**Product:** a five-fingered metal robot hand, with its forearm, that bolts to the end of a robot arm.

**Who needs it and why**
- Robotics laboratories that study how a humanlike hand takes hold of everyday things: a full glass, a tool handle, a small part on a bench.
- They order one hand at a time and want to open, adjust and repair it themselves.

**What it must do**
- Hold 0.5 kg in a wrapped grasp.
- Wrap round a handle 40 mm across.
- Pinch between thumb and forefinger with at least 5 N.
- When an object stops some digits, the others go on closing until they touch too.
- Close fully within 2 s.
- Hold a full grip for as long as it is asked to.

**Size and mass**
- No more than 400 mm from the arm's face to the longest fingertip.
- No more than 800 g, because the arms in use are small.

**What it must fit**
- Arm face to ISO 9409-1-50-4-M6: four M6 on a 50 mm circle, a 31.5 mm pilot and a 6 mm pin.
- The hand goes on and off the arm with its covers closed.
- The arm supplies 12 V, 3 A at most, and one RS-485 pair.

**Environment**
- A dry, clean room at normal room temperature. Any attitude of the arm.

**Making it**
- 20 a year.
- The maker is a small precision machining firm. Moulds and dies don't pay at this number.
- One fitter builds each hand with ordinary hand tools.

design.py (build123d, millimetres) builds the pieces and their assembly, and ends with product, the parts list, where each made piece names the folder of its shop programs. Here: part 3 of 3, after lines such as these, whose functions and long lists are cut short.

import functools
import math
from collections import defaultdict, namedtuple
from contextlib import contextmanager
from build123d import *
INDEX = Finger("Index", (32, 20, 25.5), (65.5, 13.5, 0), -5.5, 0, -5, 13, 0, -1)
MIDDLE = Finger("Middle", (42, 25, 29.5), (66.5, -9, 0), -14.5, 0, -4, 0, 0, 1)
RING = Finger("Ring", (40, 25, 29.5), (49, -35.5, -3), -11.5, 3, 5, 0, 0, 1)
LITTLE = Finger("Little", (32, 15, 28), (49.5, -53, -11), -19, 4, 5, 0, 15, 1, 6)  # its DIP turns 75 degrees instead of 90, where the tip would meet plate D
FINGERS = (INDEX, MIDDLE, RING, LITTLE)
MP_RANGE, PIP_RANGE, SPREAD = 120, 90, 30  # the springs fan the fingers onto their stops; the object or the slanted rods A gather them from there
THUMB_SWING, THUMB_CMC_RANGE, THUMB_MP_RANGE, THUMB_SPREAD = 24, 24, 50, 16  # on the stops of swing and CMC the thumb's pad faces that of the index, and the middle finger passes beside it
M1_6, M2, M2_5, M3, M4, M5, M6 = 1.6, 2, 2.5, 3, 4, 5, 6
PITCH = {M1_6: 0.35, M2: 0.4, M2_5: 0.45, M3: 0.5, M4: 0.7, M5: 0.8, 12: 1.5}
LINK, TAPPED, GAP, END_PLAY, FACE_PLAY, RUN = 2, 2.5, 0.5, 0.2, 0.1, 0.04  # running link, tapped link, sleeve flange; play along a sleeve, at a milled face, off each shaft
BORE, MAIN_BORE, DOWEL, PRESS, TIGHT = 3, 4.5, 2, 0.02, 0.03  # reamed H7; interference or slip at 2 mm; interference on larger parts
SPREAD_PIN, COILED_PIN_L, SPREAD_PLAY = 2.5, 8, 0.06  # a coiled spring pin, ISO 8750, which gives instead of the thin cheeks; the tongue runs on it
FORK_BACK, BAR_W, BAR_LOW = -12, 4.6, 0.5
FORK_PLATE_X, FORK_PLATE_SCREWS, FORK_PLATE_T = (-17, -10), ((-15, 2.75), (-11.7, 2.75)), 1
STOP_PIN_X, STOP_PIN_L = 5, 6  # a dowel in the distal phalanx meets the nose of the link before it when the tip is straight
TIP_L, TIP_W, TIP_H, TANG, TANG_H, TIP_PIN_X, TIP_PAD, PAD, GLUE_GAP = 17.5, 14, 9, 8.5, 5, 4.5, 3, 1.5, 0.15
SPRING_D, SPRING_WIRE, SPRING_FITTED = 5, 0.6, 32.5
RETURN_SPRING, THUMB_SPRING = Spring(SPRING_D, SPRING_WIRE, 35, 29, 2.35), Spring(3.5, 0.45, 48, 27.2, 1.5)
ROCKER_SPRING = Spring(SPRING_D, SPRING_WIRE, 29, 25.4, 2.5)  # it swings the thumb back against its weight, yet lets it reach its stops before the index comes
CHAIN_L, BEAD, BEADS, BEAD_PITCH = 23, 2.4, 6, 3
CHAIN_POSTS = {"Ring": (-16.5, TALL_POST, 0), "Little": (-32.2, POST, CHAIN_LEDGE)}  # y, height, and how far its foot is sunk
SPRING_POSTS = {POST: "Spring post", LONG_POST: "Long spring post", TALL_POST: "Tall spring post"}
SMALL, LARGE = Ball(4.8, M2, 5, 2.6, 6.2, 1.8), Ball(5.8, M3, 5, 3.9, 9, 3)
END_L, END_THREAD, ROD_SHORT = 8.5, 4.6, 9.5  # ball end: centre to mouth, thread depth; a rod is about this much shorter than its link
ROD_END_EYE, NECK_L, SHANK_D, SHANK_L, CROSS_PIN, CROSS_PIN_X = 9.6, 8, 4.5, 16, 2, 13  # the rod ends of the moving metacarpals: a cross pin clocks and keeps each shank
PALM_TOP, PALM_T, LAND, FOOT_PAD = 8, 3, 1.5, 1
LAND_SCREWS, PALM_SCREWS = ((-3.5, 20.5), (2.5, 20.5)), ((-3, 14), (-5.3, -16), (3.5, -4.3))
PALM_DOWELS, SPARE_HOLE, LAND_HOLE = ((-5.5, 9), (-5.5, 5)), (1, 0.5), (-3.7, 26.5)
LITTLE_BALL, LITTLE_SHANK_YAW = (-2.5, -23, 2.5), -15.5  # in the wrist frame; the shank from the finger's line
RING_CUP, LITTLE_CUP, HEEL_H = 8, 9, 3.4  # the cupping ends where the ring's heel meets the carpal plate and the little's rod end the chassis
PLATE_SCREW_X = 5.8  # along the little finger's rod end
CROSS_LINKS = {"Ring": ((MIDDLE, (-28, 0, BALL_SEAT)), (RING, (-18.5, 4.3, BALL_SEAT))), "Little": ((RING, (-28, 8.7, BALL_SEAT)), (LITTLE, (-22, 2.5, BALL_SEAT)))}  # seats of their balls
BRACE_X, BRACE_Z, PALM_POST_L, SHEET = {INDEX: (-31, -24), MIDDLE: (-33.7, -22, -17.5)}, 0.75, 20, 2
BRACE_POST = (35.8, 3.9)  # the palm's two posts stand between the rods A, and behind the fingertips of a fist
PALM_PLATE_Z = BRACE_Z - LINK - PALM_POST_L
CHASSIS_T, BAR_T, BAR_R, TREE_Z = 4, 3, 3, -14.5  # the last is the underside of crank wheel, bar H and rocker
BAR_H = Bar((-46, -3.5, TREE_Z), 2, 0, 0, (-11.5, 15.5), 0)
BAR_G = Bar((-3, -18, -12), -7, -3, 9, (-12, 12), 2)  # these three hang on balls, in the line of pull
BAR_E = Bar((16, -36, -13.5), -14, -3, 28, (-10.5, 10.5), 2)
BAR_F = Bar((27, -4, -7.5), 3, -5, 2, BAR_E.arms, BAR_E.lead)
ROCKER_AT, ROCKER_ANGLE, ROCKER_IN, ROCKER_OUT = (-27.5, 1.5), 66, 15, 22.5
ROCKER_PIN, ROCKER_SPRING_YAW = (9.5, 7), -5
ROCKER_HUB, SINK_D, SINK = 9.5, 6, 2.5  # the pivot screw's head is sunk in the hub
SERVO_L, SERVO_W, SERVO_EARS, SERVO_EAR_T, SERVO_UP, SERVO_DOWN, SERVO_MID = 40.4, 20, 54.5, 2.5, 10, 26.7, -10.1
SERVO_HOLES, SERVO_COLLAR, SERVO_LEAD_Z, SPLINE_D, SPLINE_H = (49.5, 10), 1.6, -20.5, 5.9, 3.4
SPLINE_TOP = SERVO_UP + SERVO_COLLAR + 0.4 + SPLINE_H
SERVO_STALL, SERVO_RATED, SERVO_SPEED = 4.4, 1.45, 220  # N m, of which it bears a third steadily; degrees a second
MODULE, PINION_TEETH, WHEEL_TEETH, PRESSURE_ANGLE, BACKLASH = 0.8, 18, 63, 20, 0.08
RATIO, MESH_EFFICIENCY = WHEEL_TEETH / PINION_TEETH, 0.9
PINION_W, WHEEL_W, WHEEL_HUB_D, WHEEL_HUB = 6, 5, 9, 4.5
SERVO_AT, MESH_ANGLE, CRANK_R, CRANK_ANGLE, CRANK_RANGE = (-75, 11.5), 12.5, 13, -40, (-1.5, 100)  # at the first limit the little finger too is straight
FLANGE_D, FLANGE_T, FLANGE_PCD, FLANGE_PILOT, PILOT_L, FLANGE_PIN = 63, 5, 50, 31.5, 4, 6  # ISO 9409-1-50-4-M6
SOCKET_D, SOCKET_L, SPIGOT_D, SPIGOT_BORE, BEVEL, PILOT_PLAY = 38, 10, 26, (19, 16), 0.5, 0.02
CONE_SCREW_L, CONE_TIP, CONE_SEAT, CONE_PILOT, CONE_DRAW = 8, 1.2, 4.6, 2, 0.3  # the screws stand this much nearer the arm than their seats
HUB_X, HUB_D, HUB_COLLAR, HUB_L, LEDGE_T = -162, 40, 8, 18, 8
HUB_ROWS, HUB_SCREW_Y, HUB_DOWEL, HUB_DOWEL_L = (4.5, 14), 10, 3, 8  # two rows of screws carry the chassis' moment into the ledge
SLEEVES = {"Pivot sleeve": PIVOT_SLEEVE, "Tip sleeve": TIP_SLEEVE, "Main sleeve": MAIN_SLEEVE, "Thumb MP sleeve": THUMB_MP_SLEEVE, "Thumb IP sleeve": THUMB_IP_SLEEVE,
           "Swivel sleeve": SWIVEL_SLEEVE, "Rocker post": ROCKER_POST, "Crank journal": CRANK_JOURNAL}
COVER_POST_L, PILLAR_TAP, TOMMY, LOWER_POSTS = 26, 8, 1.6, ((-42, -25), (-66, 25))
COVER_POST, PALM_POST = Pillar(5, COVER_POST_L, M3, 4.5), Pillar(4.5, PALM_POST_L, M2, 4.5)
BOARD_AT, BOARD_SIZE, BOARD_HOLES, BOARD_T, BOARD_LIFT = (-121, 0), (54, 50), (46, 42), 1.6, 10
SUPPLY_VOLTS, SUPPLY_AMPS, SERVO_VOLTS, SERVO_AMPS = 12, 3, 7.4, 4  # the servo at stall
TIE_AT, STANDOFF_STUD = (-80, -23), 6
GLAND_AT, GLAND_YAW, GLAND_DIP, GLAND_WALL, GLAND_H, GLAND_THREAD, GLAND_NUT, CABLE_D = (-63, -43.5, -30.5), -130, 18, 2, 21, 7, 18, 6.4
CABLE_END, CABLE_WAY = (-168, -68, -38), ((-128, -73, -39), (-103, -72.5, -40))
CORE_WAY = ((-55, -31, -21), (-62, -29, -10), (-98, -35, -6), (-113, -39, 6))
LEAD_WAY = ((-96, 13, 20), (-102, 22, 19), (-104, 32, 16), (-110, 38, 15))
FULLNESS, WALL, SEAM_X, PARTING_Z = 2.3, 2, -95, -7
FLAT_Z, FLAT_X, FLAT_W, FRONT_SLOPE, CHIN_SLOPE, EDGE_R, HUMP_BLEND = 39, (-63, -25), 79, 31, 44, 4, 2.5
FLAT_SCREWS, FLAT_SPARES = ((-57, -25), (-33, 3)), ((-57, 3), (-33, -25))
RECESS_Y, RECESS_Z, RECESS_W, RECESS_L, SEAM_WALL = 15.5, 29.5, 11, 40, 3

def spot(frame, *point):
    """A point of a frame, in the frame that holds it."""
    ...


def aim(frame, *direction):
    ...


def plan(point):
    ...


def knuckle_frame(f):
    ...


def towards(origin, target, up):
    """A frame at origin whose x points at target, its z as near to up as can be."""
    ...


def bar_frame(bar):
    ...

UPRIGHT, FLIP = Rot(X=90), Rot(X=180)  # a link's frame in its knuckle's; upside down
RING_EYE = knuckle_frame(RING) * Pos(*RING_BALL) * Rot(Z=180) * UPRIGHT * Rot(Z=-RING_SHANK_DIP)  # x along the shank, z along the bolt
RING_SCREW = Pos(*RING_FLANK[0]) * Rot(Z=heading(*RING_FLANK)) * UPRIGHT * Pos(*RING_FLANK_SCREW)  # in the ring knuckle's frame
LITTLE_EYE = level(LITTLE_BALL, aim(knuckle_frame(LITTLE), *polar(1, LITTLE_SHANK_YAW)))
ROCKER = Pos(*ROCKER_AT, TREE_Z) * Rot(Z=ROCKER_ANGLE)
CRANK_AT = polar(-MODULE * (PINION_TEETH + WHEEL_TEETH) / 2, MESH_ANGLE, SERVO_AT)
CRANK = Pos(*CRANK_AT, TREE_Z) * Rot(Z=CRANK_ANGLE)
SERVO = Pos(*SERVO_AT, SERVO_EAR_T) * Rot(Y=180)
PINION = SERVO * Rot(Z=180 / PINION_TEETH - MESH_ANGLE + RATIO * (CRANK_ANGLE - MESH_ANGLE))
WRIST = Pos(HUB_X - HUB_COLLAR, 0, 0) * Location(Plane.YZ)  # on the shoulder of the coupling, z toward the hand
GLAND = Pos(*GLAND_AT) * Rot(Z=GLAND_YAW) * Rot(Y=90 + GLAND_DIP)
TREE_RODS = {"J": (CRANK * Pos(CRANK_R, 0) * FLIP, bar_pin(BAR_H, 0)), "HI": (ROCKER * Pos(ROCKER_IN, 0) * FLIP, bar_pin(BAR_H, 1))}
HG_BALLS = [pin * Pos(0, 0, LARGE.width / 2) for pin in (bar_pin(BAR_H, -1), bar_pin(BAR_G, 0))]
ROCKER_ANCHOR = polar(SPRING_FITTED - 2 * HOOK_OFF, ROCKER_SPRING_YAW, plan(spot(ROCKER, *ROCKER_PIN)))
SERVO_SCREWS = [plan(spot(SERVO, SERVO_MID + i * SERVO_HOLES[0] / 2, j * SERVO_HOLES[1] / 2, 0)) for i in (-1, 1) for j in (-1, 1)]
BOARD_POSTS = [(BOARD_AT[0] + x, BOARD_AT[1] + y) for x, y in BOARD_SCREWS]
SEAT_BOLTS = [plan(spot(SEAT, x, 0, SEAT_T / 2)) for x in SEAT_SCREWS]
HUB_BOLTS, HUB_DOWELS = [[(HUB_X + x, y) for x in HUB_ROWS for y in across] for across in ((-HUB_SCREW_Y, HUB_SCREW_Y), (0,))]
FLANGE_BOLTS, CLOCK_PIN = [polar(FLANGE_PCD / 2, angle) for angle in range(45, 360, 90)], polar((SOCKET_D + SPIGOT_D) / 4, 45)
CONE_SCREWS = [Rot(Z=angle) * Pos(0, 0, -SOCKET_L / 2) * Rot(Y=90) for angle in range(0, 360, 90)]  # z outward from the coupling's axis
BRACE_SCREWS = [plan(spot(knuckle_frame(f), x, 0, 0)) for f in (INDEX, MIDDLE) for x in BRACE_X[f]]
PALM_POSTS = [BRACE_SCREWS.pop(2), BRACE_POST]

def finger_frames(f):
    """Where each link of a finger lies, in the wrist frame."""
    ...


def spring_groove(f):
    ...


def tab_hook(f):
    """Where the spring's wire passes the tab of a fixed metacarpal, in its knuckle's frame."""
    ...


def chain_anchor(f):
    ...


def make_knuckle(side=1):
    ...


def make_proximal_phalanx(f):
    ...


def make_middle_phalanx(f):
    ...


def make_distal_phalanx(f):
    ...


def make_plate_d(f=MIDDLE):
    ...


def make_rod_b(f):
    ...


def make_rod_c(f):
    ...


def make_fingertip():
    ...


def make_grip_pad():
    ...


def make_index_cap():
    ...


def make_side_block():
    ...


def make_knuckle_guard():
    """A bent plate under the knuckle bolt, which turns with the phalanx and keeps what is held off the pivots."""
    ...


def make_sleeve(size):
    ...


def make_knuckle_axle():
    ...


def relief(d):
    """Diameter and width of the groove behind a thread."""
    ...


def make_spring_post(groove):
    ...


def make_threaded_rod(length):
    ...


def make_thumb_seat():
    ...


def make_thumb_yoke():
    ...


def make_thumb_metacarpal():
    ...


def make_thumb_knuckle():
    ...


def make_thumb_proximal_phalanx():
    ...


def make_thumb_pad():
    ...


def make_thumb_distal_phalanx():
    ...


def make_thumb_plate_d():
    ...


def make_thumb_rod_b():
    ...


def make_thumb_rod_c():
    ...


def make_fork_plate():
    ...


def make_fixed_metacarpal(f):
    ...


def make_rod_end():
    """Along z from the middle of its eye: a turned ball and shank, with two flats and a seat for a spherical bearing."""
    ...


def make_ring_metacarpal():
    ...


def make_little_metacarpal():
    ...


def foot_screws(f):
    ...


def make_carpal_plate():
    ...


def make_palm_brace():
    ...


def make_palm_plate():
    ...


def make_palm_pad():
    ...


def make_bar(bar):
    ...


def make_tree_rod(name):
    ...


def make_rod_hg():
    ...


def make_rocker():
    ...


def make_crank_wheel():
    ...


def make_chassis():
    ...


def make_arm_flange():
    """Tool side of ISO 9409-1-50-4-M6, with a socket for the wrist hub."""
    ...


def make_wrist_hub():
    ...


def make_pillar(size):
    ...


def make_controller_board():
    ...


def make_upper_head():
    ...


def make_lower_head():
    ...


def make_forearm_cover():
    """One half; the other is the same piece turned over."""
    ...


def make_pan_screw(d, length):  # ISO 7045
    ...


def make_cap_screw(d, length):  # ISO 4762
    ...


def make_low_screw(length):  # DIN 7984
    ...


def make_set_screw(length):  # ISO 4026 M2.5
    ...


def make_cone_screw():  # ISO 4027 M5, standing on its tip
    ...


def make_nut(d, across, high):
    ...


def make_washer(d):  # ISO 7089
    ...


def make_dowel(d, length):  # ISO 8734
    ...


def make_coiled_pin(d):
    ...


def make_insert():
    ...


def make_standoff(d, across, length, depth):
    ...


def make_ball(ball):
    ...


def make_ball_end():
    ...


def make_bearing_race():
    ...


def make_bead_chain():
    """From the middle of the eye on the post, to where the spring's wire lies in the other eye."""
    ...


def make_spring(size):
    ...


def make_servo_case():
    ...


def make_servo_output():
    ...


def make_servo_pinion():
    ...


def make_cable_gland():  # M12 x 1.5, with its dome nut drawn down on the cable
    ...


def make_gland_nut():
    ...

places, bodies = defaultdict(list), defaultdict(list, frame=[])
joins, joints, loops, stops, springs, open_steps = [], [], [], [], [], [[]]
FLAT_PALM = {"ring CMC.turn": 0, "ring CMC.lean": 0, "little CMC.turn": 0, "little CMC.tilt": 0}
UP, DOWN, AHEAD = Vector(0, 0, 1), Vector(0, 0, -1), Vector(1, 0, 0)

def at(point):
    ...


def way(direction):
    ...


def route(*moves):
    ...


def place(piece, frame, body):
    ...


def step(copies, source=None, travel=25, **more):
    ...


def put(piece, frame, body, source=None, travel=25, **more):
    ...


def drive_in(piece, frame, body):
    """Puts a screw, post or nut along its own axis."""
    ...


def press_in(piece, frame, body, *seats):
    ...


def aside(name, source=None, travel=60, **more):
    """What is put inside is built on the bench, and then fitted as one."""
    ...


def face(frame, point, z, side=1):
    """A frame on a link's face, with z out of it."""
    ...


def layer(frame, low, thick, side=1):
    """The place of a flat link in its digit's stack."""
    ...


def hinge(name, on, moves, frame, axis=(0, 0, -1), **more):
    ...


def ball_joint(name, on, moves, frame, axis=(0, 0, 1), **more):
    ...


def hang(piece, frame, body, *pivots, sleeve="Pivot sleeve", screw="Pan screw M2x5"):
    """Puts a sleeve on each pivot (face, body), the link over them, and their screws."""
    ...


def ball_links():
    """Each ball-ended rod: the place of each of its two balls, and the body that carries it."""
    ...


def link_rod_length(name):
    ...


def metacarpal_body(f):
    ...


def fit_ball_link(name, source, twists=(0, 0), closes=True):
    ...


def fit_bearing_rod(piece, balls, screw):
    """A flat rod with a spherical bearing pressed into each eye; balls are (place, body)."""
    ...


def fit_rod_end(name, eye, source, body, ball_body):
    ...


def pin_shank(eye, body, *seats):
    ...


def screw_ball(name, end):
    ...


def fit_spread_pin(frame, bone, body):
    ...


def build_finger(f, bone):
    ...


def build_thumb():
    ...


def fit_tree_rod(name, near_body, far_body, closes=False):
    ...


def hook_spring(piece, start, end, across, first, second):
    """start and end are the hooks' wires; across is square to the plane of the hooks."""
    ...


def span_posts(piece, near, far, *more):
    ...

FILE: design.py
def build_drive():
    hub = put("Wrist hub", WRIST, "frame")
    press_in("Dowel 3x8", face(WRIST, CLOCK_PIN, -HUB_DOWEL_L / 2, -1), "frame", hub)
    for point in HUB_DOWELS:
        press_in("Dowel 3x8", Pos(*point, -HUB_DOWEL_L), "frame", hub)
    chassis = put("Chassis", Pos(), "frame", UP)
    for point in HUB_BOLTS:
        drive_in("Cap screw M4x12", Pos(*point), "frame")
    step([place("Servo case", SERVO, "frame"), place("Servo output", PINION, "pinion")], UP, 50)
    put("Servo pinion", PINION, "pinion", DOWN)
    drive_in("Low screw M3x6", PINION * Pos(0, 0, SPLINE_TOP - SPLINE_H + PINION_W), "pinion")
    hang("Crank wheel", CRANK, "crank", (Pos(*CRANK_AT, -CHASSIS_T) * FLIP, "frame"), sleeve="Crank journal", screw="Cap screw M4x20")
    for point in SERVO_SCREWS:  # the play in the servo's ears sets the backlash
        drive_in("Cap screw M4x6", Pos(*point, SERVO_EAR_T), "frame")
    hinge("grasp", "frame", "crank", CRANK, range=list(CRANK_RANGE))  # the controller's limits; an object ends the stroke sooner
    hinge("servo", "frame", "pinion", SERVO * Pos(0, 0, SERVO_UP), (0, 0, 1))
    pivot = Pos(*ROCKER_AT, -CHASSIS_T) * FLIP
    drive_in("Rocker post", pivot, "frame")
    press_in("Spring post", Pos(*ROCKER_ANCHOR, -CHASSIS_T) * FLIP, "frame", chassis)
    with aside("rocker", DOWN):
        rocker = put("Rocker I", ROCKER, "rocker I")
        press_in("Spring post", face(ROCKER, ROCKER_PIN, BAR_T), "rocker I", rocker)
    drive_in("Low screw M3x12", face(ROCKER, (0, 0), END_PLAY - SINK, -1), "frame")
    hinge("rocker I", "frame", "rocker I", ROCKER * Pos(0, 0, (ROCKER_HUB + SINK) / 2), (0, 0, 1))
    groove = (TREE_Z + BAR_T - CHASSIS_T) / 2
    span_posts("Rocker spring", Vector(*ROCKER_ANCHOR, groove), spot(ROCKER, *ROCKER_PIN, groove - TREE_Z), UP, "frame", "rocker I")  # opens the thumb and swings it out, through rod A
    return chassis


def build_palm(chassis):
    """Returns the metacarpal of each finger."""
    bones = {}
    for point in PALM_DOWELS:
        press_in("Dowel 2x10", Pos(*point, -CHASSIS_T), "frame", chassis)
    with aside("little metacarpal", UP):
        bones[LITTLE] = put("Little metacarpal", knuckle_frame(LITTLE), "little metacarpal")
        end = fit_rod_end("little rod end", LITTLE_EYE, (-1, 0, 0), "little metacarpal", "frame")
        pin_shank(LITTLE_EYE, "little metacarpal", bones[LITTLE], end)
        drive_in("Set screw M2.5x3", LITTLE_EYE * Pos(CROSS_PIN_X, 0, (SHANK_D - PRESS) / 2 + 3), "little metacarpal")
    with aside("palm", UP):
        plate = put("Carpal plate", Pos(), "frame")
        with aside("ring metacarpal", aim(RING_EYE, -1, 0, 0), 25):
            bones[RING] = put("Ring metacarpal", knuckle_frame(RING), "ring metacarpal")
            drive_in("Cap screw M1.6x4", knuckle_frame(RING) * RING_SCREW, "ring metacarpal")
            end = fit_rod_end("ring rod end", RING_EYE, (0, 0, 1), "frame", "ring metacarpal")
            drive_in("Low screw M3x8", RING_EYE * Pos(0, 0, LARGE.width / 2), "ring metacarpal")
        pin_shank(RING_EYE * Pos(0, 0.3), "frame", plate, end)
        for f in (INDEX, MIDDLE):
            with aside(f"{f.name.lower()} metacarpal", DOWN):
                bones[f], flank = put(f"{f.name} metacarpal", knuckle_frame(f), "frame"), knuckle_frame(f) * UPRIGHT
                put("Fork plate", layer(flank, BAR_W / 2, FORK_PLATE_T, -f.side), "frame", aim(flank, 0, 0, -f.side))
                for point in FORK_PLATE_SCREWS:
                    drive_in("Cap screw M1.6x4", face(flank, point, BAR_W / 2 + FORK_PLATE_T, -f.side), "frame")
            for point in foot_screws(f):
                drive_in("Cap screw M2x8", Pos(*point, PALM_TOP + FOOT_PAD), "frame")
    for points, top in ((LAND_SCREWS, PALM_TOP + LAND), (PALM_SCREWS, PALM_TOP)):
        for point in points:
            drive_in("Cap screw M2x12", Pos(*point, top), "frame")
    drive_in("Low screw M3x12", Pos(*LITTLE_BALL[:2], PALM_TOP), "frame")
    drive_in("Cap screw M2x3", Pos(*plan(spot(LITTLE_EYE, PLATE_SCREW_X, 0, 0)), PALM_TOP), "frame")
    # The guides leave each bone half a degree of roll, and its cross link sets its sway
    ball_joint("ring CMC", "frame", "ring metacarpal", RING_EYE, range={"tilt": [-1, 1], "lean": [-0.6, 0.6], "turn": [0, RING_CUP]})
    ball_joint("little CMC", "frame", "little metacarpal", LITTLE_EYE, (0, 1, 0), range={"tilt": [-0.6, 0.6], "lean": [-7, 1], "turn": [0, LITTLE_CUP]})
    for name in CROSS_LINKS:
        fit_ball_link(f"{name} cross link", DOWN)
        for end in (0, 1):
            screw_ball(f"{name} cross link", end)
    put("Palm brace", Pos(0, 0, BRACE_Z - LINK), "frame", DOWN)
    for point in BRACE_SCREWS:
        drive_in("Pan screw M2x4", Pos(*point, BRACE_Z - LINK) * FLIP, "frame")
    return bones


def build_tree():
    with aside("bar tree", DOWN):
        put("Bar H", bar_frame(BAR_H), "bar H")
        put("Bar G", bar_frame(BAR_G), "bar G", UP)
        fit_bearing_rod("Rod HG", list(zip(HG_BALLS, ("bar H", "bar G"))), "Low screw M3x8")
        ball_joint("bar G", "rod HG", "bar G", HG_BALLS[1])
        for bar, name in ((BAR_E, "E"), (BAR_F, "F")):
            put("Finger bar", bar_frame(bar), f"bar {name}", UP)
            fit_ball_link(f"Rod G{name}", DOWN, closes=False)
            for end in (0, 1):
                screw_ball(f"Rod G{name}", end)
    fit_tree_rod("J", "crank", "bar H")
    fit_tree_rod("HI", "rocker I", "bar H", closes=True)

def fit_digits(bones):
    for f in FINGERS:  # rod A is fed in under the palm, and the knuckle's tongue slides into its fork
        (far, _), (near, _) = ball_links()[f"{f.name} rod A"]
        rod, back = far.position - near.position, aim(knuckle_frame(f), 0, 0, 1)
        with aside(f"{f.name.lower()} finger", path=route((rod - back * rod.dot(back)).normalized() * 6, rod * 1.5 + DOWN * 15)):
            build_finger(f, bones[f])
        fit_spread_pin(finger_frames(f)["knuckle"], bones[f], metacarpal_body(f))
        screw_ball(f"{f.name} rod A", 1)
    for point in PALM_POSTS:
        drive_in("Palm post", Pos(*point, BRACE_Z - LINK) * FLIP, "frame")
    drive_in("Nut M2", Pos(*BRACE_POST, BRACE_Z) * Rot(Z=MIDDLE.yaw), "frame")
    plate = put("Palm plate", Pos(0, 0, PALM_PLATE_Z - SHEET), "frame", DOWN)
    for point in PALM_POSTS:
        drive_in("Pan screw M2x5", Pos(*point, PALM_PLATE_Z - SHEET) * FLIP, "frame")
    joins.append([put("Palm pad", Pos(0, 0, PALM_PLATE_Z - SHEET - PAD), "frame", DOWN), plate, "glue"])
    with aside("thumb", DOWN):
        build_thumb()
    for point in SEAT_BOLTS:
        drive_in("Cap screw M3x10", Pos(*point), "frame")
    screw_ball("Thumb rod A", 1)


def build_springs():
    for f in FINGERS:
        groove, across = spring_groove(f), aim(knuckle_frame(f), 0, 1, 0)
        if f in (INDEX, MIDDLE):
            start = spot(knuckle_frame(f), *tab_hook(f))
        else:
            anchor, height = chain_anchor(f), CHAIN_POSTS[f.name][1]
            post = press_in(SPRING_POSTS[height], Pos(anchor - UP * height), "frame", "Carpal plate-1")
            chain = towards(anchor, groove, UP)
            joins.append([put("Bead chain", chain, "frame", in_place="opened"), post, "linked"])
            start = spot(chain, CHAIN_L, 0, 0)
        hook_spring("Return spring", start, start + (groove - start).normalized() * SPRING_FITTED, across, "frame", f"{f.name.lower()} plate D")


def build_housing():
    for point in BOARD_POSTS:
        drive_in("Board standoff", Pos(*point), "frame")
    put("Controller board", Pos(*BOARD_AT, BOARD_LIFT), "frame", UP)
    for point in BOARD_POSTS:
        drive_in("Pan screw M2.5x5", Pos(*point, BOARD_LIFT + BOARD_T), "frame")
    seam = lambda side, up: Pos(SEAM_X, side * RECESS_Y, up * RECESS_Z) * Rot(Y=-90)
    halves = (("Lower head", -1, LOWER_POSTS, CHASSIS_T, "Pan screw M2x6", CHASSIS_T + COVER_POST_L + 2.2), ("Upper head", 1, FLAT_SCREWS, 0, "Cap screw M2x16", FLAT_Z - 2.2))
    for piece, up, posts, foot, screw, head in halves:
        for point in posts:
            drive_in("Cover post", face(Pos(), point, foot, up), "frame")
        with aside(piece.lower(), path=route(UP * 1.3, Vector(-14, 0, 8), UP * 60) if up > 0 else route(DOWN * 60)):
            shell = put(piece, Pos(), "frame")
            for side in (-1, 1):
                press_in("Insert M3", seam(side, up), "frame", shell)
            if up < 0:
                put("Gland nut", GLAND, "frame", path=route(aim(GLAND, 0, 0, -1) * 14, aim(GLAND, -1, 0, 0) * 40))
                drive_in("Cable gland", GLAND, "frame")
        for point in posts:
            drive_in(screw, face(Pos(), point, head, up), "frame")
    for up in (-1, 1):
        put("Forearm cover", face(Pos(), (0, 0), 0, up), "frame", UP * up, 60)
        for side in (-1, 1):
            put("Cap screw M3x8", seam(side, up) * Pos(0, 0, SEAM_WALL), "frame", path=route(AHEAD * -12, UP * up * 30))
        drive_in("Low screw M3x8", face(Pos(), (HUB_X - HUB_COLLAR / 2, 0), HUB_D / 2 + 2.5, up), "frame")


def fit_flange():
    with aside("arm flange", -AHEAD):
        put("Arm flange", WRIST, "frame")
        for point in FLANGE_BOLTS:
            drive_in("Cap screw M6x12", WRIST * Pos(*point, -SOCKET_L), "frame")
    for screw in CONE_SCREWS:
        drive_in("Cone screw M5x8", WRIST * screw * Pos(0, 0, (SPIGOT_D - PILOT_PLAY - CONE_SEAT + CONE_TIP) / 2 + CONE_DRAW), "frame")


def taut(sag=0):
    """The pull keeps the bar tree in its line, which sinks by the angle sag as the palm cups and the fingers bend."""
    level_tree = {f"{link}.{turn}": 0 for link in ("rod HG", "bar G", "rod GE", "bar E", "rod GF", "bar F") for turn in ("tilt", "lean")}
    return level_tree | {"rod HG.tilt": -sag, "rod GE.tilt": -2 * sag}


def in_line(*digits):
    """The pull keeps these rods A in the planes of their fingers."""
    return {f"{digit} rod A.{turn}": 0 for digit in digits for turn in ("tilt", "lean")}


def settle_joints():
    free = {joint["name"]: joint for joint in joints if "range" in joint and joint["name"] != "grasp"}
    rest = {name: 0 for name, joint in free.items() if joint["type"] == "hinge" and "plate D" not in name} | FLAT_PALM | taut()
    names, clear = [f.name.lower() for f in FINGERS], defaultdict(lambda: in_line("middle", "ring") | {"bar G.turn": 0, "rod GE.turn": 0})
    for k, name in enumerate(names):
        straight = in_line(name, names[2 if k < 2 else 1]) | {"rod HI": 0}
        aside_of = {"index MP": 50, **{f"{other} spread": SPREAD for other in names[1:k]}} if k else {"middle MP": 45, "ring MP": 45}
        clear[f"{name} spread"] = aside_of | {"rod HI": 0} | (in_line("index") | {"rod GF.turn": 0} if k else in_line("middle") | {"middle rod A.tilt": 10, "index rod A.lean": 0})
        clear[f"{name} MP"] = {f"{other} MP": MP_RANGE / 2 for other in names} | {"little PIP": -LITTLE.curl} | straight | taut(2)
        clear[f"{name} PIP"] = straight
        clear[f"{name} plate D"] = clear[f"{name} MP"] | {f"{name} MP": None, f"{name} PIP": None}
    clear["ring CMC"] = clear["little CMC"] = {f"{name} MP": 30 for name in names} | {"ring MP": 10, "ring CMC.turn": 6, "little CMC.turn": 6, "rod HI": 0} | in_line("middle", "ring") | taut(4)
    clear["thumb MP"]["thumb swing"], clear["index MP"]["thumb spread"] = THUMB_SWING, THUMB_SPREAD
    for name, joint in free.items():
        joint.update(holds_by="load", after={other: angle for other, angle in (rest | clear[name]).items() if angle is not None and other not in (name, f"{name}.turn")})
    free["little PIP"]["holds_by"] = [springs[-1]["copy"], bodies["little plate D"][1]]


def build_hand():
    bones = build_palm(build_drive())
    build_tree()
    fit_digits(bones)
    build_springs()
    build_housing()
    fit_flange()
    settle_joints()


def grip(seconds, grasp=0, thumb=(0, 0, 0), cup=(0, 0), fingers=((0, 0, 0),) * 4):
    # Only the servo is driven: the other angles are those at which springs, weight, stops and the object balance its pull
    move = {"grasp": grasp, **dict(zip(("thumb swing", "thumb CMC", "thumb MP"), thumb)), "thumb spread": 0, **FLAT_PALM, "ring CMC.turn": cup[0], "little CMC.turn": cup[1]}
    for f, angles in zip(FINGERS, fingers):
        move.update({f"{f.name.lower()} {joint}": angle for joint, angle in zip(("spread", "MP", "PIP"), angles)})
    return {"move": move, "seconds": seconds}


CUPPED, THUMB_IN, INDEX_IN = (RING_CUP, LITTLE_CUP), (THUMB_SWING, THUMB_CMC_RANGE, 0), (0, 53.5, 0)
SWUNG_IN = 14.5, (THUMB_SWING, 0, 0), CUPPED, ((0, 0, 20), (0, 16, 0), (0, 21, 0), (0, 18, -10))
OPPOSED = 29.6, THUMB_IN, CUPPED, ((0, 31, 9), (0, 38, 0), (0, 39, 0), (0, 35, -13))
PINCHED = 40.7, THUMB_IN, CUPPED, (INDEX_IN, (0, 64, 0), (0, 59, 0), (0, 55, -15))
PRESSING = [(grasp, THUMB_IN, CUPPED, (INDEX_IN, (0, middle, 0), (0, ring, 0), (0, little, -15)))
            for grasp, middle, ring, little in ((47, 82, 74, 69), (51.5, 97, 86, 81), (54.7, 110, 96, 89), (57, MP_RANGE, 105, 97))]
STOPPED = 20.6, (THUMB_SWING, 8, 0), (RING_CUP, 6), ((0, 30, 9), (0, 34, 4), (0, 6, 37), (0, 1, 12))
WRAPPED = 28.9, (THUMB_SWING, 0, 29), (RING_CUP, 6), ((0, 29, 29), (0, 31, 43), (0, 6, 38), (0, 1, 12))
SHOW = [
    grip(0.5, *SWUNG_IN),  # the thumb swings in and the palm cups
    grip(0.5, *OPPOSED),  # the thumb comes onto its stop, and waits there with MP straight
    grip(0.6, *PINCHED),  # the index meets it pad to pad
    *[grip(0.15, *pose) | {"steady": True} for pose in PRESSING + PRESSING[::-1]],  # the free fingers go on, the middle one past the thumb to its stop, and come back
    grip(0.2, *PINCHED),
    grip(0.5, *OPPOSED),
    grip(0.4, *SWUNG_IN),
    grip(0.6, *STOPPED),  # a 40 mm handle stops the first links
    grip(0.8, *WRAPPED),  # so all five digits curl round it
    grip(0.4, *STOPPED),  # the springs open the hand
    grip(0.4, *SWUNG_IN),
    grip(0.5),
]


# Electrics
#   12 V, 3 A    from the host by the black cable (two twisted pairs of 0.34 mm2) to J1, behind the host's latching stop switch, which so cuts the drive; 3 A fuse and suppressor on the board
#   7.4 V, 5 A   from the board's step-down converter, through a 10 milliohm shunt and J2, to the servo (4 A at stall), which holds its own driver, encoder and temperature sensor
#   5 V, 0.1 A   from the board's linear regulator on the 12 V, for the controller, the shunt amplifier, the trip and the RS-485 transceiver
#   The servo's current limit ends the stroke at 300 N in rod J: 3.9 N m at the crank, and 1.24 N m, 1.13 A and 2.4 W in its winding, which it bears without end; the shunt reads all of that current while the servo runs, and 0.32 A once it stands.
#   Above 1.32 A in the shunt, the running servo's steady torque, a latching comparator shuts the converter off without the controller, at a full stall in 27 ms.
#   The controller shuts it off if the standing servo draws over 0.45 A; the converter is also off while the controller is in reset.
#   There is no brake, fan or touch sensor, and no wire enters the digits. Without supply the hand lets go, so the host's stop is of category 1: the 12 V falls once the arm stands.

def harnesses():
    outward, outlet = aim(GLAND, 0, 0, 1), spot(SERVO, SERVO_MID + SERVO_L / 2, 0, SERVO_LEAD_Z)
    cores = (("VIN", "red", SUPPLY_AMPS), ("GND", "black", SUPPLY_AMPS), ("A", "white", 0.05), ("B", "green", 0.05))
    lead = (("DATA", "white", 0.01), ("VSERVO", "red", SERVO_AMPS), ("GND", "black", SERVO_AMPS))
    return [
        {"name": "Supply", "after": "@lower head",
         "ends": {"host": {"by": "open", "at": at(CABLE_END), "out": way(AHEAD)},
                  "strip": {"by": "strip", "at": at(spot(GLAND, 0, 0, -GLAND_THREAD - 1)), "along": way(-outward)},
                  "inlet": {"board": "Controller board-1", "ref": "J1", "fitted_in_place": True}},
         "holds": {"gland": {"by": "Cable gland-1", "at": at(spot(GLAND, 0, 0, GLAND_H - 5)), "along": way(-outward)},
                   "tie": {"tie": "Chassis-1", "at": at((TIE_AT[0], TIE_AT[1] - 4.1, -CHASSIS_T - 2.8)), "along": way(-AHEAD)}},
         "runs": [["host", 101, *map(at, CABLE_WAY), "gland", 24, "strip"], {"via": ["strip", 42, *map(at, CORE_WAY[:2]), "tie", 56, *map(at, CORE_WAY[2:]), "inlet"], "cover": "twisted"}],
         "cables": [{"kind": "4x0.34 twisted pair cable", "d": CABLE_D, "from": "host", "to": "strip", "cores": [[net, str(k), str(k), colour, amps] for k, (net, colour, amps) in enumerate(cores, 1)]}],
         "wires": [[net, f"strip.{k}", f"inlet.{k}", f"0.34 mm2 {colour}", amps] for k, (net, colour, amps) in enumerate(cores, 1)]},
        {"name": "Servo lead", "after": "Controller board-1",
         "ends": {"servo": {"on": "Servo case-1", "by": "lead", "at": at(outlet), "out": way(-AHEAD), "row": way((0, 1, 0)), "pitch": 1.6},
                  "outlet": {"board": "Controller board-1", "ref": "J2"}},
         "runs": [{"via": ["servo", 60, *map(at, LEAD_WAY), "outlet"], "cover": "twisted"}],
         "wires": [[net, f"servo.{k}", f"outlet.{k}", f"AWG22 silicone {colour}", amps] for k, (net, colour, amps) in enumerate(lead, 1)]},
    ]


# The pieces

LINK_ALLOY, PLATE_ALLOY, SHEET_ALLOY, PIN_STEEL, WIRE_STEEL = "aluminium 7075-T6", "aluminium 6061-T6", "aluminium 5052-H32", "stainless steel 303", "stainless steel 304"
SPRING_STEEL, BRONZE, RUBBER, RESIN, ACETAL, NYLON = "stainless spring steel 301", "phosphor bronze", "rubber NBR", "resin", "acetal (POM)", "PA12"
BARE, STEEL, WHITE, BLACK = "aluminium", "stainless steel", "#e6e7ec paint", "black rubber"
of = functools.partial
MADE = {
    **{f"{f.name} {part}": (of(make, f), LINK_ALLOY, BARE) for f in FINGERS
       for part, make in (("proximal phalanx", make_proximal_phalanx), ("middle phalanx", make_middle_phalanx), ("rod B", make_rod_b), ("rod C", make_rod_c))},
    **{f"{name} distal phalanx": (of(make_distal_phalanx, f), LINK_ALLOY, BARE) for name, f in (("Index", INDEX), ("Long", MIDDLE), ("Little", LITTLE))},
    **{name: (of(make_threaded_rod, link_rod_length(name)), WIRE_STEEL, STEEL) for name in ball_links()},
    **{f"Rod {name}": (of(make_tree_rod, name), LINK_ALLOY, BARE) for name in TREE_RODS},
    **{name: (of(make_sleeve, size), BRONZE, "bronze") for name, size in SLEEVES.items()},
    "Rod HG": (make_rod_hg, LINK_ALLOY, BARE),
    "Knuckle": (make_knuckle, LINK_ALLOY, BARE),
    "Index knuckle": (of(make_knuckle, INDEX.side), LINK_ALLOY, BARE),
    "Plate D": (make_plate_d, LINK_ALLOY, BARE),
    "Index plate D": (of(make_plate_d, INDEX), LINK_ALLOY, BARE),
    "Fingertip": (make_fingertip, PLATE_ALLOY, BARE),
    "Grip pad": (make_grip_pad, RUBBER, "#a8996f rubber"),
    "Index cap": (make_index_cap, RESIN, "#cfc4a0 plastic"),
    "Side block": (make_side_block, ACETAL, "white plastic"),
    "Knuckle guard": (make_knuckle_guard, SHEET_ALLOY, BARE),
    "Knuckle axle": (make_knuckle_axle, BRONZE, "bronze"),
    **{name: (of(make_spring_post, height), PIN_STEEL, STEEL) for height, name in SPRING_POSTS.items()},
    "Return spring": (of(make_spring, RETURN_SPRING), "spring steel, music wire", "blackened steel"),  # its hooks bear a closed finger's whole spread
    "Rocker spring": (of(make_spring, ROCKER_SPRING), SPRING_STEEL, STEEL),
    "Thumb spring": (of(make_spring, THUMB_SPRING), SPRING_STEEL, STEEL),
    "Thumb seat": (make_thumb_seat, LINK_ALLOY, BARE),
    "Thumb yoke": (make_thumb_yoke, LINK_ALLOY, BARE),
    "Thumb metacarpal": (make_thumb_metacarpal, LINK_ALLOY, BARE),
    "Thumb knuckle": (make_thumb_knuckle, LINK_ALLOY, BARE),
    "Thumb proximal phalanx": (make_thumb_proximal_phalanx, LINK_ALLOY, BARE),
    "Thumb pad": (make_thumb_pad, RUBBER, "#cfc4a0 rubber"),
    "Thumb distal phalanx": (make_thumb_distal_phalanx, LINK_ALLOY, BARE),
    "Thumb plate D": (make_thumb_plate_d, LINK_ALLOY, BARE),
    "Thumb rod B": (make_thumb_rod_b, LINK_ALLOY, BARE),
    "Thumb rod C": (make_thumb_rod_c, LINK_ALLOY, BARE),
    "Index metacarpal": (of(make_fixed_metacarpal, INDEX), LINK_ALLOY, BARE),
    "Middle metacarpal": (of(make_fixed_metacarpal, MIDDLE), LINK_ALLOY, BARE),
    "Ring metacarpal": (make_ring_metacarpal, LINK_ALLOY, BARE),
    "Little metacarpal": (make_little_metacarpal, LINK_ALLOY, BARE),
    "Rod end": (make_rod_end, LINK_ALLOY, BARE),
    "Fork plate": (make_fork_plate, SHEET_ALLOY, BARE),
    "Carpal plate": (make_carpal_plate, LINK_ALLOY, BARE),
    "Palm brace": (make_palm_brace, LINK_ALLOY, BARE),
    "Palm plate": (make_palm_plate, LINK_ALLOY, BARE),
    "Palm pad": (make_palm_pad, RUBBER, BLACK),
    "Finger bar": (of(make_bar, BAR_E), LINK_ALLOY, BARE),
    "Bar G": (of(make_bar, BAR_G), LINK_ALLOY, BARE),
    "Bar H": (of(make_bar, BAR_H), LINK_ALLOY, BARE),
    "Rocker I": (make_rocker, LINK_ALLOY, BARE),
    "Crank wheel": (make_crank_wheel, LINK_ALLOY, BARE),
    "Chassis": (make_chassis, LINK_ALLOY, BARE),
    "Wrist hub": (make_wrist_hub, PLATE_ALLOY, BARE),
    "Arm flange": (make_arm_flange, PLATE_ALLOY, BARE),
    "Cover post": (of(make_pillar, COVER_POST), LINK_ALLOY, BARE),
    "Palm post": (of(make_pillar, PALM_POST), PIN_STEEL, STEEL),
    "Controller board": (make_controller_board, "FR4", "green"),
    "Upper head": (make_upper_head, NYLON, WHITE),
    "Lower head": (make_lower_head, NYLON, WHITE),
    "Forearm cover": (make_forearm_cover, NYLON, WHITE),
}


def thread(d, start, end, male=False):
    return {"male": male, "d": d, "pitch": PITCH[d], "from": list(start), "to": list(end)}


def tapped(d, points, top, bottom):
    return [thread(d, (*point, top), (*point, bottom)) for point in points]


def unit(name, material, finish, grams, *threads):
    return {"bought": name, "material": material, "finish": finish, "grams": grams, **({"threads": list(threads)} if threads else {})}


def dowel_pin(d, length):
    return of(make_dowel, d, length), unit(f"hardened dowel pin {d} m6 x {length}, steel, ISO 8734", "hardened steel, 60 HRC", "ground steel", round(0.0062 * d * d * length, 2))


def coiled_pin(d):
    name = f"coiled spring pin ISO 8750 {d} x {COILED_PIN_L}, standard duty"
    return of(make_coiled_pin, d), unit(name, "spring steel", "blackened steel", round(0.004 * d * d * COILED_PIN_L, 2))


def standoff(d, across, length, depth, grams):
    threads = thread(d, (0, 0, -1.5 * PITCH[d]), (0, 0, -STANDOFF_STUD), True), *tapped(d, [(0, 0)], length, length - depth)
    return of(make_standoff, d, across, length, depth), unit(f"male-female hexagon standoff M{d} x {length} + {STANDOFF_STUD}, {across} across flats, brass", "brass", "brass", grams, *threads)


PLANNED_THREADS = {
    **{name: [thread(size.screw, (0, 0, -relief(size.screw)[1]), (0, 0, -size.stud), True)] for name, size in (("Cover post", COVER_POST), ("Palm post", PALM_POST))},
    "Chassis": tapped(M3, FLAT_SCREWS + LOWER_POSTS, 0, -CHASSIS_T),
    "Middle metacarpal": [thread(M2, *(spot(knuckle_frame(MIDDLE).inverse(), *PALM_POSTS[0], z) for z in (BRACE_Z, BRACE_Z + 3.4)))],
}
SERVO_NAME, BALL_END_NAME = "serial-bus servo standard 75 g, 360 deg, 4.4 N m, 7.4 V 4 A, with current limit and overheat cut-out", "miniature ball rod end M2 female, bore 2"
BEARING_NAME, GLAND_NAME = "spherical plain bearing 3 x 7 x 5", "cable gland M12 x 1.5, cable 3.5 to 7 mm, nylon"
BALL_END_THREAD = thread(M2, (END_L, 0, 0), (END_L - END_THREAD, 0, 0))
BOUGHT = {
    **{f"Pan screw M{d}x{length}": (of(make_pan_screw, d, length), {"bought": f"ISO7045 M{d}x{length}", "finish": STEEL})
       for d, lengths in ((M2, (4, 5, 6, 8, 10, 12)), (M2_5, (5,))) for length in lengths},
    **{f"Cap screw M{d}x{length}": (of(make_cap_screw, d, length), {"bought": f"ISO4762 M{d}x{length}", "finish": STEEL})
       for d, lengths in ((M1_6, (4,)), (M2, (3, 8, 12, 16)), (M3, (8, 10)), (M4, (6, 12, 20))) for length in lengths},
    "Cap screw M6x12": (of(make_cap_screw, M6, 12), {"bought": "ISO4762 M6x12", "finish": STEEL, "hosted": True}),
    "Cone screw M5x8": (make_cone_screw, unit("set screw with cone point ISO 4027 M5 x 8", "steel", "blackened steel", 0.8, thread(M5, (0, 0, CONE_SCREW_L), (0, 0, (M5 - CONE_TIP) / 2), True))),
    **{f"Low screw M3x{length}": (of(make_low_screw, length), unit(f"low head socket screw DIN 7984 M3 x {length}, A2", WIRE_STEEL, STEEL, 0.3 + 0.045 * length, thread(M3, (0, 0, 0), (0, 0, -length), True)))
       for length in (6, 8, 12, 14)},
    "Spread pin": coiled_pin(SPREAD_PIN),
    "Cross pin": coiled_pin(CROSS_PIN),
    "Set screw M2.5x3": (of(make_set_screw, 3), {"bought": "ISO4026 M2.5x3", "finish": "blackened steel"}),
    **{f"Washer M{d}": (of(make_washer, d), {"bought": f"ISO7089 M{d}", "finish": STEEL}) for d in (M2, M3)},
    **{f"Nut M{d}": (of(make_nut, d, *size), {"bought": f"ISO4032 M{d}", "finish": STEEL}) for d, *size in ((M2, 4, 1.6), (M3, 5.5, 2.4))},
    "Thin nut M3": (of(make_nut, M3, 5.5, 1.5), {"bought": "ISO4035 M3", "finish": STEEL}),
    **{f"Dowel {d}x{length}": dowel_pin(d, length) for d, length in ((DOWEL, STOP_PIN_L), (DOWEL, 10), (HUB_DOWEL, HUB_DOWEL_L))},
    "Insert M3": (make_insert, {"bought": "INSERT M3x6"}),
    "Board standoff": standoff(M2_5, 5, BOARD_LIFT, 6, 1.85),
    "Ball end": (make_ball_end, unit(BALL_END_NAME, WIRE_STEEL, STEEL, 0.4, BALL_END_THREAD)),
    "Ball end ball": (of(make_ball, SMALL), unit(BALL_END_NAME, "steel", "chrome", 0.35)),
    "Bearing race": (make_bearing_race, unit(BEARING_NAME, "steel", "blackened steel", 0.3)),
    "Bearing ball": (of(make_ball, LARGE), unit(BEARING_NAME, "steel", "chrome", 0.5)),
    "Bead chain": (make_bead_chain, unit("bead chain 2.4 mm with two eyes", WIRE_STEEL, "chrome", 0.3)),
    "Servo case": (make_servo_case, unit(SERVO_NAME, "pa6, glass-filled", "black plastic", 73.8)),
    "Servo output": (make_servo_output, unit(SERVO_NAME, "steel", STEEL, 1.2, *tapped(M3, [(0, 0)], SPLINE_TOP, SPLINE_TOP - 5.5))),
    "Servo pinion": (make_servo_pinion, unit(f"spur gear for a 25-tooth spline, module {MODULE}, {PINION_TEETH} teeth, {PINION_W} wide, steel", "steel", "blackened steel", 6.7)),
    "Cable gland": (make_cable_gland, unit(GLAND_NAME, "pa6", "black plastic", 3.9, thread(12, (0, 0, 0), (0, 0, -GLAND_THREAD), True))),
    "Gland nut": (make_gland_nut, unit(GLAND_NAME, "pa6", "black plastic", 1, *tapped(12, [(0, 0)], -GLAND_WALL, -GLAND_WALL - 5))),
}


def copies(piece):
    solid = (MADE.get(piece) or BOUGHT[piece])[0]()
    return [frame * solid for frame in places[piece]]


if __name__ == "__main__":
    build_hand()
    assembly = Compound(children=[
        *copies("Index proximal phalanx"),  # Index proximal phalanx
        *copies("Index middle phalanx"),  # Index middle phalanx
        *copies("Index rod B"),  # Index rod B
        *copies("Index rod C"),  # Index rod C
        *copies("Middle proximal phalanx"),  # Middle proximal phalanx
        *copies("Middle middle phalanx"),  # Middle middle phalanx
        *copies("Middle rod B"),  # Middle rod B
        *copies("Middle rod C"),  # Middle rod C
        *copies("Ring proximal phalanx"),  # Ring proximal phalanx
        *copies("Ring middle phalanx"),  # Ring middle phalanx
        *copies("Ring rod B"),  # Ring rod B
        *copies("Ring rod C"),  # Ring rod C
        *copies("Little proximal phalanx"),  # Little proximal phalanx
        *copies("Little middle phalanx"),  # Little middle phalanx
        *copies("Little rod B"),  # Little rod B
        *copies("Little rod C"),  # Little rod C
        *copies("Index distal phalanx"),  # Index distal phalanx
        *copies("Long distal phalanx"),  # Long distal phalanx
        *copies("Little distal phalanx"),  # Little distal phalanx
        *copies("Index rod A"),  # Index rod A
        *copies("Middle rod A"),  # Middle rod A
        *copies("Ring rod A"),  # Ring rod A
        *copies("Little rod A"),  # Little rod A
        *copies("Thumb rod A"),  # Thumb rod A
        *copies("Rod GE"),  # Rod GE
        *copies("Rod GF"),  # Rod GF
        *copies("Ring cross link"),  # Ring cross link
        *copies("Little cross link"),  # Little cross link
        *copies("Rod J"),  # Rod J
        *copies("Rod HI"),  # Rod HI
        *copies("Pivot sleeve"),  # Pivot sleeve
        *copies("Tip sleeve"),  # Tip sleeve
        *copies("Main sleeve"),  # Main sleeve
        *copies("Thumb MP sleeve"),  # Thumb MP sleeve
        *copies("Thumb IP sleeve"),  # Thumb IP sleeve
        *copies("Swivel sleeve"),  # Swivel sleeve
        *copies("Rocker post"),  # Rocker post
        *copies("Crank journal"),  # Crank journal
        *copies("Rod HG"),  # Rod HG
        *copies("Knuckle"),  # Knuckle
        *copies("Index knuckle"),  # Index knuckle
        *copies("Plate D"),  # Plate D
        *copies("Index plate D"),  # Index plate D
        *copies("Fingertip"),  # Fingertip
        *copies("Grip pad"),  # Grip pad
        *copies("Index cap"),  # Index cap
        *copies("Side block"),  # Side block
        *copies("Knuckle guard"),  # Knuckle guard
        *copies("Knuckle axle"),  # Knuckle axle
        *copies("Spring post"),  # Spring post
        *copies("Long spring post"),  # Long spring post
        *copies("Tall spring post"),  # Tall spring post
        *copies("Return spring"),  # Return spring
        *copies("Rocker spring"),  # Rocker spring
        *copies("Thumb spring"),  # Thumb spring
        *copies("Thumb seat"),  # Thumb seat
        *copies("Thumb yoke"),  # Thumb yoke
        *copies("Thumb metacarpal"),  # Thumb metacarpal
        *copies("Thumb knuckle"),  # Thumb knuckle
        *copies("Thumb proximal phalanx"),  # Thumb proximal phalanx
        *copies("Thumb pad"),  # Thumb pad
        *copies("Thumb distal phalanx"),  # Thumb distal phalanx
        *copies("Thumb plate D"),  # Thumb plate D
        *copies("Thumb rod B"),  # Thumb rod B
        *copies("Thumb rod C"),  # Thumb rod C
        *copies("Index metacarpal"),  # Index metacarpal
        *copies("Middle metacarpal"),  # Middle metacarpal
        *copies("Ring metacarpal"),  # Ring metacarpal
        *copies("Little metacarpal"),  # Little metacarpal
        *copies("Rod end"),  # Rod end
        *copies("Fork plate"),  # Fork plate
        *copies("Carpal plate"),  # Carpal plate
        *copies("Palm brace"),  # Palm brace
        *copies("Palm plate"),  # Palm plate
        *copies("Palm pad"),  # Palm pad
        *copies("Finger bar"),  # Finger bar
        *copies("Bar G"),  # Bar G
        *copies("Bar H"),  # Bar H
        *copies("Rocker I"),  # Rocker I
        *copies("Crank wheel"),  # Crank wheel
        *copies("Chassis"),  # Chassis
        *copies("Wrist hub"),  # Wrist hub
        *copies("Arm flange"),  # Arm flange
        *copies("Cover post"),  # Cover post
        *copies("Palm post"),  # Palm post
        *copies("Controller board"),  # Controller board
        *copies("Upper head"),  # Upper head
        *copies("Lower head"),  # Lower head
        *copies("Forearm cover"),  # Forearm cover
        *copies("Pan screw M2x4"),  # Pan screw M2x4
        *copies("Pan screw M2x5"),  # Pan screw M2x5
        *copies("Pan screw M2x6"),  # Pan screw M2x6
        *copies("Pan screw M2x8"),  # Pan screw M2x8
        *copies("Pan screw M2x10"),  # Pan screw M2x10
        *copies("Pan screw M2x12"),  # Pan screw M2x12
        *copies("Pan screw M2.5x5"),  # Pan screw M2.5x5
        *copies("Cap screw M1.6x4"),  # Cap screw M1.6x4
        *copies("Cap screw M2x3"),  # Cap screw M2x3
        *copies("Cap screw M2x8"),  # Cap screw M2x8
        *copies("Cap screw M2x12"),  # Cap screw M2x12
        *copies("Cap screw M2x16"),  # Cap screw M2x16
        *copies("Cap screw M3x8"),  # Cap screw M3x8
        *copies("Cap screw M3x10"),  # Cap screw M3x10
        *copies("Cap screw M4x6"),  # Cap screw M4x6
        *copies("Cap screw M4x12"),  # Cap screw M4x12
        *copies("Cap screw M4x20"),  # Cap screw M4x20
        *copies("Cap screw M6x12"),  # Cap screw M6x12
        *copies("Cone screw M5x8"),  # Cone screw M5x8
        *copies("Low screw M3x6"),  # Low screw M3x6
        *copies("Low screw M3x8"),  # Low screw M3x8
        *copies("Low screw M3x12"),  # Low screw M3x12
        *copies("Low screw M3x14"),  # Low screw M3x14
        *copies("Spread pin"),  # Spread pin
        *copies("Cross pin"),  # Cross pin
        *copies("Set screw M2.5x3"),  # Set screw M2.5x3
        *copies("Washer M2"),  # Washer M2
        *copies("Washer M3"),  # Washer M3
        *copies("Nut M2"),  # Nut M2
        *copies("Nut M3"),  # Nut M3
        *copies("Thin nut M3"),  # Thin nut M3
        *copies("Dowel 2x6"),  # Dowel 2x6
        *copies("Dowel 2x10"),  # Dowel 2x10
        *copies("Dowel 3x8"),  # Dowel 3x8
        *copies("Insert M3"),  # Insert M3
        *copies("Board standoff"),  # Board standoff
        *copies("Ball end"),  # Ball end
        *copies("Ball end ball"),  # Ball end ball
        *copies("Bearing race"),  # Bearing race
        *copies("Bearing ball"),  # Bearing ball
        *copies("Bead chain"),  # Bead chain
        *copies("Servo case"),  # Servo case
        *copies("Servo output"),  # Servo output
        *copies("Servo pinion"),  # Servo pinion
        *copies("Cable gland"),  # Cable gland
        *copies("Gland nut"),  # Gland nut
    ])
    product = {
        "name": "Five-fingered linkage robot hand with forearm",
        "yearly": 20,
        "pieces": {
            **{name: {"folder": name.lower().replace(" ", "_"), "material": material, "finish": finish, **({"threads": PLANNED_THREADS[name]} if name in PLANNED_THREADS else {})}
               for name, (_, material, finish) in MADE.items()},
            **{name: entry for name, (_, entry) in BOUGHT.items()},
        },
        "bodies": dict(bodies), "joins": joins, "joints": joints, "loops": loops, "stops": stops, "springs": springs, "order": open_steps[0],
        "harnesses": harnesses(),
        "couples": [{"follows": "servo", "drive": "grasp", "ratio": -RATIO, "between": ["Servo pinion-1", "Crank wheel-1"]}],
        "drives": [{"joint": "grasp", "by": ["Servo case-1", "Servo output-1"], "speed": round(SERVO_SPEED / RATIO),
                    "rated": round(SERVO_RATED * RATIO * MESH_EFFICIENCY, 2), "peak": round(SERVO_STALL * RATIO * MESH_EFFICIENCY, 2)}],
        "tools": [{"on": "Grip pad-2", "at": at(spot(finger_frames(MIDDLE)["distal"], MIDDLE.lengths[2] - TIP_L / 2, -TIP_H / 2 - TIP_PAD, 0)), "payload_kg": 0.5}],
        "show": SHOW,
        "stands": False, "mounted": ["Arm flange-1"], "part_of": "robot arm",
        "spec": {"grams": 600, "volts": SUPPLY_VOLTS, "mates": [["Arm flange-1", f"PCD {FLANGE_PCD}"]]},
    }
